**Background**
Small workshops lose time shimming and re-squaring lathe tools. They need a quick change tool post for lathes of 150 to 300 mm swing and up to 2.2 kW. It takes the trade's size A toothed toolholders, which lock in any of 40 directions. We make lathe tooling. This is a middle-priced product, 3,000 a year.

**Goals**
- Lock a holder with under a quarter turn of a hand lever, even when holder and post together are 0.3 mm loose. It stays locked when the hand lets go.
- With a 100 N hand pull, hold twice a 1.5 kN cutting force acting 50 mm in front of the teeth. A 150 N pull must do no harm.
- Show the direction, with a zero the fitter can set.
- Work among chips, coolant and oil; allow regreasing.

**Constraints**
- Holder: 40 teeth, 61 mm over the post's tips, 1.4 mm deep, 30° flanks. Two keyhole grooves for bars just under 7 mm, 23 mm ahead of the post's axis and 60.8 mm apart; their 3 mm slots run back and outwards at 13°. An M5 height screw comes down 26 mm ahead of the axis.
- Lathe: flat top slide; studs of 10 to 16 mm, for which the customer's fitter must be able to adapt the post with ordinary tools; 20 kN stud preload. Two 7/32 in dowels on a 42 mm circle, one 18° off the line.
- With the lever off, nothing reaches beyond 60 mm from the axis. The nut's seat is at most 62 mm above the slide.
- Mass at most 1.7 kg.
- Simple dedicated tools are affordable, automatic lines are not. One fitter assembles each post at a bench.

**Design reasoning**

**What the cut asks of the clamp**

The cutting force of 1.5 kN, 50 mm in front of the teeth and 54 mm in front of the height screw, tips the holder with 81 N m; doubled, that is 162 N m. The holder tips about the lower end of the teeth. If the pull acts at the middle of the jaws, about 21.5 mm higher, I need 162 / 0.0215 = 7.5 kN, from a 100 N hand. The height screw carries the downward force itself, so it needs a hard, bare landing on the post.

The cut also twists the post on the slide. Taking the feed force as half the cutting force, 0.75 kN at 80 mm from the axis gives 60 N m. The stud's 20 kN, at a friction of 0.1 and a mean foot radius of 20.7 mm, holds 41 N m. Light work is safe on the stud alone; heavy work needs the two dowels, at about 60 / 0.042 = 1.4 kN each. With the force doubled, 2.9 kN shears a 5.56 mm dowel with 118 N/mm², which hardened steel bears.

**A loop round the body, not a yoke behind it**

The holder fixes the front: a splined body and two bars that draw back. The simplest puller is a one-piece yoke with a cam at the back pushing on the body. But that cam carries the pull of both bars. With the shaft sized below it gives only 4.9 kN at 100 N, short of 7.5.

I split the yoke into two jaws, hinged behind the body, and put the eccentric in the hinge. Jaws and holder then form a closed loop round the body, and the hinge force appears at each bar instead of being shared. The price is stroke, which the two bars do share. A round housing enclosing the hinge would keep chips out better, but a ring from 31 to 54.5 mm radius and 38 mm high weighs 1.9 kg alone. The jaws stay bands about 7 mm thick.

The hinge is 41.5 mm behind the axis. The pull at the bar passes the axis at 34.8 mm, so each bar gets 41.5 / 34.8 = 1.19 times the hinge force, less friction at the teeth. Moving the hinge closer would eat the wall between the fork's upper bore and its hollow, already 2.3 mm.

Each bar hangs on a web 2.8 mm thick, which passes the holder's slot. A web that thin should be pulled, not bent. Hinge force and bar pull add up to a push on the body at about 132° from the front, so I make each jaw bear there. Its hollow has a radius of 31.05 mm and is shifted 0.5 mm, so it beds on a few tooth tips at that angle and clears elsewhere.

**An eccentric that stays where the hand leaves it**

A screw of 1.5 mm pitch needs most of a turn to take up 1.2 mm, so the quarter turn rules it out. An eccentric is quick but must not run back. The land is 14.5 mm in diameter and the journals are 17 and 12. At a friction of 0.1 their friction arm is 0.1 × (7.25 + 7.25) = 1.45 mm. The offset must stay well below that, and I take 1 mm. It holds down to a friction of about 0.07.

Stroke sets the lower bound. The slack position is 115° short of dead centre, which leaves 1.42 mm. Looseness of 0.3 mm at both bars uses 2 × 0.3 × 1.19 = 0.71 mm, and I estimate that the parts stretch by 0.5 mm under a full pull. An offset of 0.7 mm would leave only 1.0 mm in all, which is too little.

The knob's centre is 118 mm from the shaft, so 100 N gives 11.8 N m. A normal holder locks after about 40°, where the offset's arm is 0.97 mm. The hinge force is 11.8 / (0.97 + 1.45) = 4.9 kN, each bar gets 5.8 kN, and the holder is drawn back with 11.3 kN. Friction at the tooth tips should leave about 10. At 150 N a bar sees 8.7 kN there, and about 10 kN if a loose holder locks only at 75°, where the offset's arm is shorter; I size the jaws for 12.

**Hard body, soft centre**

Holder teeth and jaws both work on the body's teeth, so it is bearing steel 100Cr6, turned, hobbed, hardened and ground. The foot and the top hub are smaller than the tooth roots, so the hob runs out at both ends. A groove at mid-height takes a spring pin from each jaw; the pins carry the jaws clear of the slide while they are swung round.

No fitter can bore a hardened body to suit his stud. A soft C45 disc therefore sits in a recess in the body, with a 10 mm hole to open up. At 16 mm its thinnest ring, 22.3 mm outside, carries 20,000 / 190 = 105 N/mm².

The disc also carries the zero. An aluminium dial with 40 ticks is keyed to it and held down by a rubber ring. The fitter turns disc and dial to zero, and the stud's nut then clamps the disc. Marks on the body itself would be hidden by the cover and could not be zeroed.

**Jaws, shaft and the sheet over them**

The jaws are drop forgings in 42CrMo4, hardened to about 44 HRC, with the hollow and bores ground. At 3,000 pairs a year dies make sense, and forging saves cutting two hooked shapes from solid. The web carries 12,000 / (2.8 × 38) = 113 N/mm² in plain tension. Bending adds to this; for a 150 N pull on the lever I estimate peaks of 400 to 550 N/mm², to be confirmed by strain gauge.

The shaft is 16MnCr5, case hardened and ground. Its diameters step down from the top, so it drops through both jaws in one move. Grease enters at its head and leaves through a cross hole at each bearing.

A pressed cover of 0.6 mm DC01 closes the gap between jaws and body. Its edge laps an upstand on each jaw and stops the jaws spreading far enough for the pins to leave their groove. The shaft carries it round, so its front notch always leaves the height screw's landing bare and reads against the dial.

The lever is forged 42CrMo4 with a phenolic knob. Its twelve-point socket goes on the shaft's hexagon every 30°, so the user can choose a locked position clear of the stud's nut. It lifts off.

I buy the two 3 × 12 spring pins, a 9 mm E-clip, a 22 × 3 O-ring and a flush 6 mm grease nipple.

**Putting it together**

Disc into body; a pin into each jaw; fork jaw, then tongue jaw, from the sides with pins in the groove. The cover goes on from above. The greased shaft, with its nipple, drops through cover and jaws, and the clip goes on below. Then dial, ring, and last the lever with its knob. Apart from a small press for pins and nipple, it is handwork.

**Check against the brief**

- 40 directions: met, by 40 teeth 9° apart.
- Holding at 100 N: about 10 kN against 7.5 by calculation, with the shaft greased and the holder right down. At a friction of 0.15 the hinge force is only 11.8 / (0.97 + 2.18) = 3.7 kN and the holder gets about 7, a miss. To be tested, above all with the holder raised, when fewer millimetres of tooth resist tipping: 10 kN needs an arm of 16.2 mm, so with the pull at mid-jaw a rise of over 5 mm misses too. The lever must grow, and the jaws be checked for it, before release.
- Under a quarter turn at 0.3 mm loose: about 75°, to be tested, since it rests on my stretch estimate. At 0.62 mm of stretch the quarter turn is used up, so the stretch must be worked out first. Near 0.4 mm of looseness the stroke starts to run out and the pull falls. That is the price of the loop.
- Stays locked: yes at a friction of 0.1. To be tested with fresh grease, as the margin ends at 0.07. If it slips, land and journals must grow and the hinge move back.
- No harm at 150 N: to be tested, with 12 kN at each bar.
- Direction and zero: met by dial and disc.
- Chips and coolant: to be tested. The cover is a lid, not a seal. Regreasing is met by the nipple.
- Holder fit: to be tested. The post is drawn to the given sizes, but size A has no public standard, so holders of several makes must be tried. The body's flat top ends 27.5 mm from the axis, so the rim of the M5 height screw overhangs it by 1 mm; in two of the 40 directions the screw also overlaps a dowel hole by 0.9 mm. About 15 mm² of landing is left there; 3 kN presses it with 200 N/mm², little for hardened 100Cr6.
- Studs of 10 to 16 mm and 20 kN: met, 105 N/mm² at the largest hole, where normalised C45 yields at about 305.
- Dowels: met. The 5.6 mm holes let a 5.56 mm dowel slip in.
- Reach with the lever off: met, 54.5 mm at the back of the hinge.
- Nut's seat: met, 55.3 mm.
- Mass: met, about 1.45 kg.
- Simple tools and bench assembly: met; the main dedicated tools are forging dies, a knob mould and a small press tool.
- Price: not costed.

design.py (build123d, millimetres) builds the pieces and their assembly, and ends with product, the parts list, where each made piece names the folder of its shop programs. Its other words: bodies: what moves as one, the first standing still; joins: how the copies of a body hold; joints: a tree, each at 0 in the pose drawn; stops: copies that meet at the end of a range; loops: pins that close a linkage; followers: pushed along until they touch; order: each copy with the way it comes from, and how far; show: about six seconds of the product at work; stands: false if it is held, hung or bolted down; mounted: what a wall, door or bench holds; comes_out: pulls right out; pushed: stays until it is moved on; part_of: the larger machine; yearly: how many are made in a year; spec: the ratings, loads, sizes and flows of such a product.

FILE: design.py
"""Forty-position quick change lathe tool post, size A. The toolholder goes on at +x."""
from math import acos, cos, radians, sin, tan

from build123d import *


# Splined body
BODY_D, BODY_H = 61, 45
TEETH, ROOT_D, ROOT_W, ROOT_FILLET, FLANK_ANGLE = 40, 58.2, 1.6, 0.4, 30  # takes the toolholder's toothed back
FOOT_D, FOOT_H = 57, 0.5
HUB_D, HUB_Z, HUB_EDGE = 55.6, 42, 0.3  # its ground top carries the holder's height screw
TOOTH_BEVEL = 1
GROOVE_Z, GROOVE_W = 22.5, 3.4
GROOVE_D, GROOVE_FILLET = 54, 0.5
BORE_D, RECESS_D, RECESS_Z = 20, 30, 40
DOWEL_CIRCLE, DOWEL_ANGLES = 42, (90, 288)  # dowels in the top slide take the torque of heavy cuts
DOWELS = [Rot(Z=a) * Pos(DOWEL_CIRCLE / 2, 0, BODY_H) for a in DOWEL_ANGLES]
DOWEL_D, DOWEL_H, DOWEL_CLEAR_D = 5.6, 12, 6.8  # size A's own holes, reamed; a 7/32 in dowel slips in
EDGE, PRESS = 0.5, 0.03

# Centring disc, dial and retaining ring
DISC_D, DISC_TOP, STUD_HOLE = 25, 55.3, 10  # size A's hole as supplied; the fitter bores it to suit the lathe's stud
SEAT_D, SEAT_TOP, SPIGOT_D = RECESS_D - 0.05, BODY_H + 0.2, 27  # the cover lies on the seat and turns on the spigot
KEY_W, KEY_FLOOR = 5, 11.2
TAB_PLAY = 0.15  # the dial's tab lies in the keyway
DIAL_D, DIAL_T, DIAL_Z, DIAL_HOLE = 44, 0.8, 46, DISC_D + 0.3
TICK_R, TICK_L, LONG_TICK_L, TICK_W, TICK_DEPTH = 15.5, 2.3, 3.5, 0.25, 0.3
RING_BORE, RING_CORD = 22, 3
RING_ROOT_D, RING_GROOVE_W, RING_SQUEEZE = 22.3, 2.9, 0.4  # the groove's upper wall squeezes the ring onto the dial
RING_TOP = DIAL_Z + DIAL_T + RING_CORD - RING_SQUEEZE

# Jaws
HINGE_X, BOSS_R, SHELL_R = -41.5, 13, 38
JAW_Z0, JAW_Z1 = 4, 42
HEEL_ANGLE = 132  # each jaw bears on the tooth tips here, which puts the bar's pull along the web
HEEL_PLAY, HOLLOW_SHIFT = 0.05, 0.5  # play when slack; the ground hollow beds on two or three teeth
HOLLOW_R = BODY_D / 2 + HOLLOW_SHIFT + HEEL_PLAY
HOLLOW_AT = Vector(-HOLLOW_SHIFT, 0).rotate(Axis.Z, HEEL_ANGLE)
THROW, LAND_ANGLE = 1, 25  # slack, ready for a holder, which it locks near -15; dead centre is at -90
LAND_AT = Vector(HINGE_X, 0) + Vector(THROW, 0).rotate(Axis.Z, LAND_ANGLE)
BAR_X, BAR_Y, BAR_D, BAR_TOP = 23, 30.4, 6.8, 48  # goes into the size A toolholder's keyhole grooves
DOME_R = 3  # a stock corner-rounding cutter's radius
BAR_Z0 = JAW_Z0 - DOME_R
WEB_L, WEB_T, WEB_ANGLE = 11.5, 2.8, -13
NECK_R = 1.3
SLOT_Z0, SLOT_Z1, LUG_PLAY = 11.5, 34, 0.15
LUG_ROOT = BOSS_R + 2.2
RIM_R, RIM_X0, RIM_X1, RIM_TOP = 36, -10, 5, 44  # the cover's edge laps it
PIN_D, PIN_L, PIN_X, PIN_Y = 3, 12, 5, 27.2
PIN_WALL = 0.6  # ISO 8752 spring pin; its inner end runs in the body's groove

# Eccentric shaft
UPPER_D, LAND_D, LOWER_D, PLAY = 17, 14.5, 12, 0.04  # the land's shoulder stands on the fork's lower lug
LEAD_IN = 0.4
SHAFT_TOP = 65
SHAFT_Z0 = 0.6
COLLAR_D, COLLAR_Z0, COLLAR_Z1 = 19.5, 46, 47.5
HEAD_D, HEX_AF, HEAD_CHAMFER = 16, 14, 1.1
CLIP_GROOVE_D, CLIP_T, CLIP_D = 9, 1.1, 18.5  # DIN 6799
CLIP_GROOVE_W = CLIP_T + 0.05
CLIP_Z = JAW_Z0 - LUG_PLAY - CLIP_GROOVE_W
NIPPLE_D, NIPPLE_FUNNEL_D, NIPPLE_BALL_D = 6, 3.2, 2.5
NIPPLE_L, NIPPLE_PRESS = 6, 0.035  # as sold, for a seat of 6 H7
GREASE_D, GREASE_Z, CROSS_D = 5.8, 9, 2
CROSS_ZS = (8.5, GROOVE_Z, 38)  # a grease hole to each journal and to the land
UNDERCUT_W, UNDERCUT_DEPTH = 1.1, 0.2  # run-outs for the grinding wheel
JOURNALS = [(LOWER_D - PLAY, SHAFT_Z0, SLOT_Z0, 0), (LAND_D - PLAY, SLOT_Z0, SLOT_Z1 + EDGE, THROW),
            (UPPER_D - PLAY, SLOT_Z1 + EDGE, COLLAR_Z0, 0)]  # diameter, from, to, offset

# Cover
COVER_T, COVER_Z0, COVER_EDGE_R = 0.6, 42.3, 1.8
COVER_TOP = SEAT_TOP + COVER_T
FRONT_R = ROOT_D / 2 - 0.3  # the holder's teeth pass the nose
SHOULDER_X, SHOULDER_Y, SHOULDER_ANGLE, CORNER_R = 14.5, 26, 20, 3.5
NOTCH_X, NOTCH_W = 23, 6  # the holder's M5 height screw lands here
COVER_PLAY = 0.2
SHAFT_HOLE = UPPER_D + 1  # wide, so that the hinge floats and the cover carries no clamping force

# Lever and knob
HUB_BALL_D, HUB_H = 25, SHAFT_TOP - COLLAR_Z1
SOCKET_AF = HEX_AF + 0.2
ARM_L, ARM_RISE, ARM_ROOT_D, ARM_TIP_D, BLEND_R = 122, 15, 11, 7.5, 8
LEVER_ANGLE = 64.5
KNOB_D, KNOB_NECK_D, KNOB_NECK_L = 26, 12.5, 15
THREAD_D, THREAD_PITCH, THREAD_L, KNOB_HOLE_L = 6, 1, 14, 15  # ISO M6
RELIEF_D, RELIEF_W = 4.6, 2
ARM_END = ARM_L - KNOB_NECK_L

UP = (Align.CENTER, Align.CENTER, Align.MIN)
FROM_X = (Align.MIN, Align.CENTER)
FROM_Y = (Align.CENTER, Align.MIN)
WIDE = 120


def post(d, z0, z1, x=0, y=0):
    """An upright cylinder from z0 to z1."""
    return Solid.make_cylinder(d / 2, z1 - z0, Plane((x, y, z0)))


def make_body():
    tip, foot, hub = BODY_D / 2, FOOT_D / 2, HUB_D / 2
    depth = BODY_D - ROOT_D
    mouth = ROOT_W / 2 + depth * tan(radians(FLANK_ANGLE))
    with BuildSketch() as gap:
        Polygon((-ROOT_W / 2, 0), (ROOT_W / 2, 0), (mouth, depth), (-mouth, depth), align=None)
        fillet(gap.vertices().group_by(Axis.Y)[0], ROOT_FILLET)
    with BuildPart() as body:
        with BuildSketch(Plane.XZ):
            Polygon((BORE_D / 2, 0), (foot, 0), (foot, FOOT_H), (tip, FOOT_H + TOOTH_BEVEL),
                    (tip, HUB_Z - TOOTH_BEVEL), (hub, HUB_Z), (hub, BODY_H - HUB_EDGE), (hub - HUB_EDGE, BODY_H),
                    (RECESS_D / 2 + EDGE, BODY_H), (RECESS_D / 2, BODY_H - EDGE),
                    (RECESS_D / 2, RECESS_Z), (BORE_D / 2, RECESS_Z), align=None)
            with Locations((GROOVE_D / 2, GROOVE_Z)):
                RectangleRounded(tip, GROOVE_W, GROOVE_FILLET, align=FROM_X, mode=Mode.SUBTRACT)
        revolve()
        with BuildSketch():
            with PolarLocations(ROOT_D / 2, TEETH):
                add(gap.sketch, rotation=-90)
        extrude(amount=BODY_H, mode=Mode.SUBTRACT)
        with Locations(*DOWELS):
            CounterBoreHole(DOWEL_D / 2, DOWEL_CLEAR_D / 2, BODY_H - DOWEL_H)
    return body.part


def make_centring_disc():
    with BuildPart() as disc:
        add(post(SEAT_D, RECESS_Z, SEAT_TOP))
        add(post(SPIGOT_D, SEAT_TOP, DIAL_Z))
        add(post(RING_ROOT_D, DIAL_Z, DISC_TOP))
        add(post(DISC_D, DIAL_Z, RING_TOP - RING_GROOVE_W))
        add(post(DISC_D, RING_TOP, DISC_TOP))
        add(post(STUD_HOLE, RECESS_Z, DISC_TOP), mode=Mode.SUBTRACT)
        rims = disc.edges().filter_by(GeomType.CIRCLE).group_by(Axis.Z)
        chamfer(rims[0] + rims[-1], EDGE)
        with BuildSketch(Plane.XZ.offset(-KEY_FLOOR)):
            SlotCenterPoint((0, DISC_TOP), (0, DIAL_Z), KEY_W)
        extrude(amount=-KEY_W, mode=Mode.SUBTRACT)
    return disc.part


def dial_hole():
    with BuildSketch() as hole:
        Circle(DIAL_HOLE / 2)
        with Locations((0, KEY_FLOOR + 2 * TAB_PLAY)):
            Rectangle(KEY_W - 2 * TAB_PLAY, KEY_W, align=FROM_Y, mode=Mode.SUBTRACT)
    return hole.sketch


def make_dial():
    with BuildPart() as dial:
        Cylinder(DIAL_D / 2, DIAL_T, align=UP)
        extrude(dial_hole(), DIAL_T, mode=Mode.SUBTRACT)
        with BuildSketch(Plane.XY.offset(DIAL_T)):
            with PolarLocations(TICK_R, TEETH):
                Rectangle(TICK_L, TICK_W, align=FROM_X)
            with PolarLocations(TICK_R, TEETH // 5):
                Rectangle(LONG_TICK_L, TICK_W, align=FROM_X)
        extrude(amount=-TICK_DEPTH, mode=Mode.SUBTRACT)
    return dial.part


def teardrop():
    """The outline that jaws and cover share: shell, hinge boss and the tangents between them."""
    a = acos((SHELL_R - BOSS_R) / HINGE_X)
    x0, y0, x1, y1 = HINGE_X + BOSS_R * cos(a), BOSS_R * sin(a), SHELL_R * cos(a), SHELL_R * sin(a)
    with BuildSketch() as outline:
        with BuildLine():
            ThreePointArc((x1, -y1), (SHELL_R, 0), (x1, y1))
            Line((x1, y1), (x0, y0))
            ThreePointArc((x0, y0), (HINGE_X - BOSS_R, 0), (x0, -y0))
            Line((x0, -y0), (x1, -y1))
        make_face()
    return outline.sketch


def jaw_section(side, hollow_r=HOLLOW_R, round_shoulders=True):
    """Boss, shell, web and bar of the tongue jaw (side 1) or the fork jaw (side -1)."""
    bar, half, flare = Vector(BAR_X, BAR_Y), WEB_T / 2, 4
    with BuildSketch() as section:
        Rectangle(WIDE, WIDE, align=FROM_Y)
        if side > 0:  # the tongue's nose fills the fork's window
            with Locations((HINGE_X - BOSS_R, 0)):
                Rectangle(2 * BOSS_R, 2 * BOSS_R)
        add(teardrop(), mode=Mode.INTERSECT)
        with Locations((HINGE_X, 0)):
            Circle(BOSS_R)
        with Locations(HOLLOW_AT):
            Circle(hollow_r, mode=Mode.SUBTRACT)
        with Locations(Pos(bar) * Rot(Z=WEB_ANGLE)):
            Polygon((-WEB_L - flare, half + flare), (-WEB_L, half), (-WEB_L, -half), (-WEB_L - flare, -half - flare),
                    (0, -SHELL_R), (SHELL_R, -SHELL_R), (SHELL_R, half + flare), align=None, mode=Mode.SUBTRACT)
            Rectangle(WEB_L, WEB_T, align=(Align.MAX, Align.CENTER))
            Circle(BAR_D / 2)
        corners = [v for v in section.vertices() if v.X < BAR_X]
        fillet(ShapeList(corners).sort_by_distance(bar)[:6 if round_shoulders else 4], NECK_R)
    return section.sketch if side > 0 else section.sketch.rotate(Axis.X, 180)


def rim_section(side, hollow_r=HOLLOW_R):
    with BuildSketch() as rim:
        Circle(RIM_R)
        with Locations((HOLLOW_AT.X, side * HOLLOW_AT.Y)):
            Circle(hollow_r, mode=Mode.SUBTRACT)
        with Locations((RIM_X0, side * RIM_R)):
            Rectangle(RIM_X1 - RIM_X0, RIM_R, align=FROM_X, mode=Mode.INTERSECT)
    return rim.sketch


def jaw_blank(side):
    """What both jaws have: shell, domed bar, rim and the hole for the guide pin."""
    with BuildPart() as jaw:
        add(post(BAR_D, BAR_Z0, BAR_TOP, BAR_X, side * BAR_Y))
        fillet(jaw.edges().filter_by(GeomType.CIRCLE), DOME_R)
        extrude(Pos(Z=JAW_Z0) * jaw_section(side), JAW_Z1 - JAW_Z0, dir=(0, 0, 1))
        with BuildSketch(Plane.XY.offset(JAW_Z1)):
            add(rim_section(side))
        extrude(amount=RIM_TOP - JAW_Z1)
        with Locations(Plane((PIN_X, side * SHELL_R, GROOVE_Z), z_dir=(0, side, 0))):
            Hole(PIN_D / 2, PIN_L)
    return jaw.part


def make_fork_jaw():
    with BuildPart() as jaw:
        add(jaw_blank(-1))
        with BuildSketch(Plane((0, -LUG_ROOT, SLOT_Z0))):
            Rectangle(WIDE, WIDE, align=FROM_Y)
        extrude(amount=SLOT_Z1 - SLOT_Z0, mode=Mode.SUBTRACT)
        with Locations((HINGE_X, 0, JAW_Z1)):
            Hole(LOWER_D / 2)
            CounterSinkHole(UPPER_D / 2, UPPER_D / 2 + LEAD_IN, JAW_Z1 - GROOVE_Z, 90)
    return jaw.part


def make_tongue_jaw():
    with BuildPart() as jaw:
        add(jaw_blank(1))
        for z, way in ((SLOT_Z0 + LUG_PLAY, -1), (SLOT_Z1 - LUG_PLAY, 1)):
            with BuildSketch(Plane((0, LUG_ROOT - WIDE, z))):
                Rectangle(WIDE, WIDE, align=FROM_Y)
            extrude(amount=way * JAW_Z1, mode=Mode.SUBTRACT)
        with Locations((LAND_AT.X, LAND_AT.Y, SLOT_Z1 - LUG_PLAY)):
            CounterSinkHole(LAND_D / 2, LAND_D / 2 + LEAD_IN, counter_sink_angle=90)
    return jaw.part


def hexagon():
    with BuildSketch() as flats:
        RegularPolygon(HEX_AF / 2, 6, major_radius=False, rotation=LEVER_ANGLE - LAND_ANGLE)
    return flats.sketch


def make_eccentric_shaft():
    with BuildPart() as shaft:
        add(post(HEAD_D, COLLAR_Z1, SHAFT_TOP))
        chamfer(shaft.edges().sort_by(Axis.Z)[-1], HEAD_CHAMFER)
        with BuildSketch(Plane.XY.offset(COLLAR_Z1)):
            add(hexagon())
        extrude(amount=HUB_H, mode=Mode.INTERSECT)
        add(post(COLLAR_D, COLLAR_Z0, COLLAR_Z1))
        for d, z0, z1, x in reversed(JOURNALS):
            add(post(d - 2 * UNDERCUT_DEPTH, z0, z1, x))
            add(post(d, z0, z1 - UNDERCUT_W, x))
            chamfer(shaft.edges().sort_by(Axis.Z)[0], LEAD_IN)
        with BuildSketch(Plane.XY.offset(CLIP_Z)):
            Circle(LOWER_D)
            Circle(CLIP_GROOVE_D / 2, mode=Mode.SUBTRACT)
        extrude(amount=CLIP_GROOVE_W, mode=Mode.SUBTRACT)
        with Locations((0, 0, SHAFT_TOP)):
            Hole(GREASE_D / 2, SHAFT_TOP - GREASE_Z)
            CounterSinkHole(NIPPLE_D / 2, NIPPLE_D / 2 + LEAD_IN, NIPPLE_L, 90)
        with Locations(Plane.YX.offset(-GREASE_Z)):  # the drill's point
            Cone(GREASE_D / 2, 0, 0.3 * GREASE_D, align=UP, mode=Mode.SUBTRACT)
        with BuildSketch(*[Plane((0, 0, z), z_dir=(-1, 0, 0)) for z in CROSS_ZS]):
            Circle(CROSS_D / 2)
        extrude(amount=LAND_D, mode=Mode.SUBTRACT)
    return shaft.part


def cover_outline():
    with BuildSketch() as outline:
        add(teardrop())
        with Locations(Pos(SHOULDER_X, SHOULDER_Y) * Rot(Z=SHOULDER_ANGLE)):
            Rectangle(WIDE, WIDE, align=FROM_X, mode=Mode.SUBTRACT)
        with Locations(Pos(SHOULDER_X, -SHOULDER_Y) * Rot(Z=-SHOULDER_ANGLE)):
            Rectangle(WIDE, WIDE, align=FROM_X, mode=Mode.SUBTRACT)
        Circle(FRONT_R)
        fillet(outline.vertices().filter_by_position(Axis.X, 0, NOTCH_X), CORNER_R)
    return outline.sketch


def cover_form(inset, z0=COVER_Z0):
    """The solid within the cover's outer skin (inset 0) or inner skin (inset COVER_T)."""
    with BuildPart() as form:
        with BuildSketch(Plane.XY.offset(z0)):
            add(cover_outline())
            if inset:
                offset(amount=-inset)
        extrude(amount=COVER_TOP - inset - z0)
        fillet(form.edges().group_by(Axis.Z)[-1], COVER_EDGE_R - inset)
    return form.part


def make_cover():
    with BuildPart() as cover:
        add(cover_form(0))
        add(cover_form(COVER_T), mode=Mode.SUBTRACT)
        with BuildSketch(Plane.XY.offset(COVER_Z0)):
            Circle((SPIGOT_D + COVER_PLAY) / 2)
            with Locations((HINGE_X, 0)):
                Circle(SHAFT_HOLE / 2)
            with Locations((NOTCH_X, 0)):
                SlotOverall(FRONT_R, NOTCH_W, align=FROM_X)
        extrude(amount=COVER_TOP - COVER_Z0, mode=Mode.SUBTRACT)
    return cover.part


def lever_arm():
    """Ball, blend and tapered arm, along x."""
    with BuildPart() as arm:
        with BuildSketch() as half:
            Circle(HUB_BALL_D / 2)
            split(bisect_by=Plane.ZX)
            Polygon((0, 0), (ARM_END, 0), (ARM_END, ARM_TIP_D / 2), (0, ARM_ROOT_D / 2), align=None)
            fillet(half.vertices().sort_by_distance((HUB_BALL_D / 2, ARM_ROOT_D / 2, 0))[0], BLEND_R)
        revolve(axis=Axis.X)
    return arm.part


def socket():
    """Twelve-point socket for the shaft's hexagon."""
    with BuildSketch() as star:
        for turn in (0, 30):
            RegularPolygon(SOCKET_AF / 2, 6, major_radius=False, rotation=turn)
    return star.sketch


ARM_TIP = Rot(Y=90 - ARM_RISE) * Pos(Z=ARM_END)


def make_lever():
    with BuildPart() as lever:
        add(lever_arm(), rotation=(0, -ARM_RISE, 0))
        with BuildPart(ARM_TIP) as stud:
            Cylinder(RELIEF_D / 2, RELIEF_W, align=UP)
            with Locations((0, 0, RELIEF_W)):
                Cylinder(THREAD_D / 2, THREAD_L - RELIEF_W, align=UP)
            chamfer(stud.edges().sort_by(Axis.X)[-1], (THREAD_D - RELIEF_D) / 2)
        with BuildSketch(Plane.XY.offset(HUB_H / 2), Plane.YX.offset(HUB_H / 2)):
            Circle(HUB_BALL_D / 2)
        extrude(amount=HUB_H, mode=Mode.SUBTRACT)
        extrude(socket(), HUB_H, both=True, mode=Mode.SUBTRACT)
    return lever.part


def make_knob():
    with BuildPart() as knob:
        with BuildSketch(Plane.XZ):
            with Locations((0, KNOB_NECK_L)):
                Circle(KNOB_D / 2)
            Trapezoid(KNOB_NECK_D, KNOB_NECK_L, 91, align=FROM_Y)
            Rectangle(THREAD_D, KNOB_HOLE_L, align=FROM_Y, mode=Mode.SUBTRACT)
            split(bisect_by=Plane.YZ)
        revolve()
    return knob.part


def make_guide_pin():
    with BuildPart() as pin:
        with BuildSketch():
            Circle((PIN_D + PRESS) / 2)  # as sprung into its hole; 3.3 to 3.5 when free
            Circle(PIN_D / 2 - PIN_WALL, mode=Mode.SUBTRACT)
            Rectangle(PIN_D, PIN_WALL / 2, align=FROM_X, mode=Mode.SUBTRACT)
        extrude(amount=PIN_L)
    return pin.part


def make_circlip():
    # An E-clip without the reliefs between its three lugs
    with BuildPart() as clip:
        with BuildSketch():
            Circle(CLIP_D / 2)
            Circle(CLIP_GROOVE_D / 2, mode=Mode.SUBTRACT)
            Rectangle(CLIP_D, 0.85 * CLIP_GROOVE_D, align=FROM_X, mode=Mode.SUBTRACT)
        extrude(amount=CLIP_T)
    return clip.part


def make_dial_ring():
    with BuildPart() as ring:
        Torus((RING_BORE + RING_CORD) / 2, RING_CORD / 2)
    return ring.part


def make_grease_nipple():
    with BuildPart() as nipple:
        add(post(NIPPLE_D + NIPPLE_PRESS, -NIPPLE_L, 0))
        CounterSinkHole(0.4 * NIPPLE_BALL_D, NIPPLE_FUNNEL_D / 2, NIPPLE_BALL_D / 2)
        with Locations((0, 0, -NIPPLE_BALL_D / 2)):
            Sphere(NIPPLE_BALL_D / 2)
    return nipple.part


if __name__ == "__main__":
    lever_place = Pos(HINGE_X, 0, COLLAR_Z1 + HUB_H / 2) * Rot(Z=LEVER_ANGLE)
    guide_pin = make_guide_pin()
    assembly = Compound(children=[
        Location() * make_body(),  # Body-1
        Location() * make_centring_disc(),  # Centring disc-1
        Location() * make_fork_jaw(),  # Fork jaw-1
        Location() * make_tongue_jaw(),  # Tongue jaw-1
        *[Location((PIN_X, side * PIN_Y, GROOVE_Z), (-90 * side, 0, 0)) * guide_pin for side in (-1, 1)],  # Guide pin
        Location() * make_cover(),  # Cover-1
        Location((HINGE_X, 0, 0), (0, 0, LAND_ANGLE)) * make_eccentric_shaft(),  # Eccentric shaft-1
        Location((HINGE_X, 0, CLIP_Z)) * make_circlip(),  # Circlip-1
        Location((HINGE_X, 0, SHAFT_TOP)) * make_grease_nipple(),  # Grease nipple-1
        Location((0, 0, DIAL_Z)) * make_dial(),  # Dial-1
        Location((0, 0, (DIAL_Z + DIAL_T + RING_TOP) / 2)) * make_dial_ring(),  # Dial ring-1
        lever_place * make_lever(),  # Lever-1
        lever_place * ARM_TIP * make_knob(),  # Knob-1
    ])

Z = [0, 0, 1]
product = {
    "name": "Quick change lathe tool post, 40 positions",
    "yearly": 3000,
    "part_of": "lathe",
    "stands": False,
    "mounted": ["Body-1"],
    "pieces": {
        "Body": {"folder": "body", "material": "bearing steel 100Cr6", "finish": "steel"},
        "Centring disc": {"folder": "centring_disc", "material": "steel C45", "finish": "steel"},
        "Fork jaw": {"folder": "fork_jaw", "material": "alloy steel 42CrMo4", "finish": "blackened steel"},
        "Tongue jaw": {"folder": "tongue_jaw", "material": "alloy steel 42CrMo4", "finish": "blackened steel"},
        "Eccentric shaft": {"folder": "eccentric_shaft", "material": "case-hardening steel 16MnCr5", "finish": "blackened steel"},
        "Cover": {"folder": "cover", "material": "steel DC01", "finish": "blackened steel"},
        "Dial": {"folder": "dial", "material": "aluminium 5052-H32", "finish": "aluminium"},
        "Lever": {"folder": "lever", "material": "alloy steel 42CrMo4", "finish": "blackened steel",
                  "threads": [{"male": True, "d": THREAD_D, "pitch": THREAD_PITCH,
                               "from": list((ARM_TIP * Pos(Z=RELIEF_W)).position), "to": list((ARM_TIP * Pos(Z=THREAD_L)).position)}]},
        "Knob": {"folder": "knob", "material": "bakelite", "finish": "black plastic",
                 "threads": [{"male": False, "d": THREAD_D, "pitch": THREAD_PITCH, "from": [0, 0, 0], "to": [0, 0, KNOB_HOLE_L]}]},
        "Guide pin": {"bought": f"slotted spring pin ISO 8752 {PIN_D} x {PIN_L}", "material": "spring steel", "finish": "blackened steel"},
        "Circlip": {"bought": f"DIN6799 {CLIP_GROOVE_D}", "finish": "blackened steel"},
        "Dial ring": {"bought": f"ORING {RING_BORE}x{RING_CORD}"},
        "Grease nipple": {"bought": "flush drive-in ball grease nipple 6 x 6", "finish": "zinc steel", "material": "steel", "grams": 1},
    },
    "bodies": {
        "post": ["Body-1"],
        "dial": ["Centring disc-1", "Dial-1", "Dial ring-1"],
        "cover": ["Cover-1"],
        "fork": ["Fork jaw-1", "Guide pin-1"],
        "shaft": ["Eccentric shaft-1", "Circlip-1", "Grease nipple-1"],
        "tongue": ["Tongue jaw-1", "Guide pin-2"],
        "lever": ["Lever-1", "Knob-1"],
    },
    "joins": [
        ["Guide pin-1", "Fork jaw-1", "press"],
        ["Guide pin-2", "Tongue jaw-1", "press"],
        ["Grease nipple-1", "Eccentric shaft-1", "press"],
    ],
    "joints": [
        # Free only for zeroing: in use the nut on the lathe's stud, which is no piece of the post, clamps it
        {"name": "zero", "type": "hinge", "on": "post", "moves": "dial", "at": [0, 0, RECESS_Z], "axis": Z},
        # The jaws ride round the tooth tips until a toolholder's teeth lie in the body's; the shaft takes the cover along.
        {"name": "index", "type": "hinge", "on": "post", "moves": "fork", "at": [0, 0, GROOVE_Z], "axis": Z},
        {"name": "cover", "type": "hinge", "on": "post", "moves": "cover", "at": [0, 0, SEAT_TOP], "axis": Z},
        # Slack at 0. A toolholder stops it near -40, where friction on land and journals holds it.
        # It turns all round only without the holder. The lever goes on in steps of 30 degrees, to lock clear of the lathe's nut.
        {"name": "clamp", "type": "hinge", "on": "fork", "moves": "shaft", "at": [HINGE_X, 0, SLOT_Z1], "axis": Z},
        # The tongue is drawn round between teeth and cover. With a holder on the bars, the floating fork takes half of this stroke.
        {"name": "draw", "type": "turn-slide", "on": "fork", "moves": "tongue", "at": [0, BAR_Y, GROOVE_Z],
         "axis": list(Vector(-1, 0).rotate(Axis.Z, WEB_ANGLE)), "about": Z},
        {"name": "lever off", "type": "slide", "on": "shaft", "moves": "lever", "at": [HINGE_X, 0, COLLAR_Z1], "axis": Z,
         "range": [0, HUB_H + 3], "comes_out": True},
    ],
    "loops": [{"between": ["tongue", "shaft"], "at": [LAND_AT.X, LAND_AT.Y, GROOVE_Z], "axis": Z}],
    "followers": [{"joint": "cover", "between": ["Cover-1", "Eccentric shaft-1"], "pushed": True}],
    "stops": [{"joint": "lever off", "at": 0, "between": ["Lever-1", "Eccentric shaft-1"]}],
    "order": [
        {"put": ["Body-1"]},
        {"put": ["Centring disc-1"], "from": Z, "travel": 20},
        {"group": "fork", "steps": [{"put": ["Fork jaw-1"]}, {"put": ["Guide pin-1"], "from": [0, -1, 0], "travel": 20}]},
        {"put": ["@fork"], "from": [-0.6, -0.8, 0], "travel": 50},
        {"group": "tongue", "steps": [{"put": ["Tongue jaw-1"]}, {"put": ["Guide pin-2"], "from": [0, 1, 0], "travel": 20}]},
        {"put": ["@tongue"], "from": [-0.6, 0.8, 0], "travel": 50},
        {"put": ["Cover-1"], "from": Z, "travel": 20},
        {"group": "shaft", "steps": [{"put": ["Eccentric shaft-1"]}, {"put": ["Grease nipple-1"], "from": Z, "travel": 15}]},
        {"put": ["@shaft"], "from": Z, "travel": 60},
        {"put": ["Circlip-1"], "from": [-1, 0, 0], "travel": 25},
        {"put": ["Dial-1"], "from": Z, "travel": 20},
        {"put": ["Dial ring-1"], "from": Z, "travel": 20},
        {"group": "lever", "steps": [{"put": ["Lever-1"]},
                                     {"put": ["Knob-1"], "from": list(Plane(Rot(Z=LEVER_ANGLE) * ARM_TIP).z_dir), "travel": 25}]},  # screwed on
        {"put": ["@lever"], "from": Z, "travel": 30},
    ],
    "spec": {
        "size": [None, None, 101],
        "grams": 1450,
        # Spline and bars follow the trade's size A, which has no public standard.
        "mates": [["Body-1", "40-position size A post"], ["Centring disc-1", f"stud hole {STUD_HOLE}"], ["Body-1", f"PCD {DOWEL_CIRCLE}"]],
        # The stroke that shortens the loop of jaws and holder, and its pull along the web under a hand of 150 N.
        "work": [{"drive": "clamp", "by": "hand", "out": "draw.slide", "travel": 2 * THROW, "newtons": 7000}],
        # A hand on the knob, the stud's preload, and one and a half times the pull that this hand gives at each bar.
        "loads": [{"joint": "clamp", "newtons": 150},
                  {"on": "Centring disc-1", "newtons": 20000, "way": [0, 0, -1], "at": [0, 0, DISC_TOP]},
                  *[{"on": jaw, "newtons": 12000, "way": list(Vector(1, 0).rotate(Axis.Z, side * WEB_ANGLE)), "at": [BAR_X, side * BAR_Y, GROOVE_Z]}
                    for jaw, side in (("Fork jaw-1", -1), ("Tongue jaw-1", 1))]],
    },
    "show": [
        {"move": {"clamp": -40}, "seconds": 0.8},
        {"move": {"clamp": 0}, "seconds": 0.6},
        {"move": {"index": -90}, "seconds": 1},
        {"move": {"clamp": -40}, "seconds": 0.8},
        {"move": {"clamp": 0}, "seconds": 0.6},
        {"move": {"index": 90}, "seconds": 1.5},
        {"move": {"index": 0}, "seconds": 1},
    ],
}
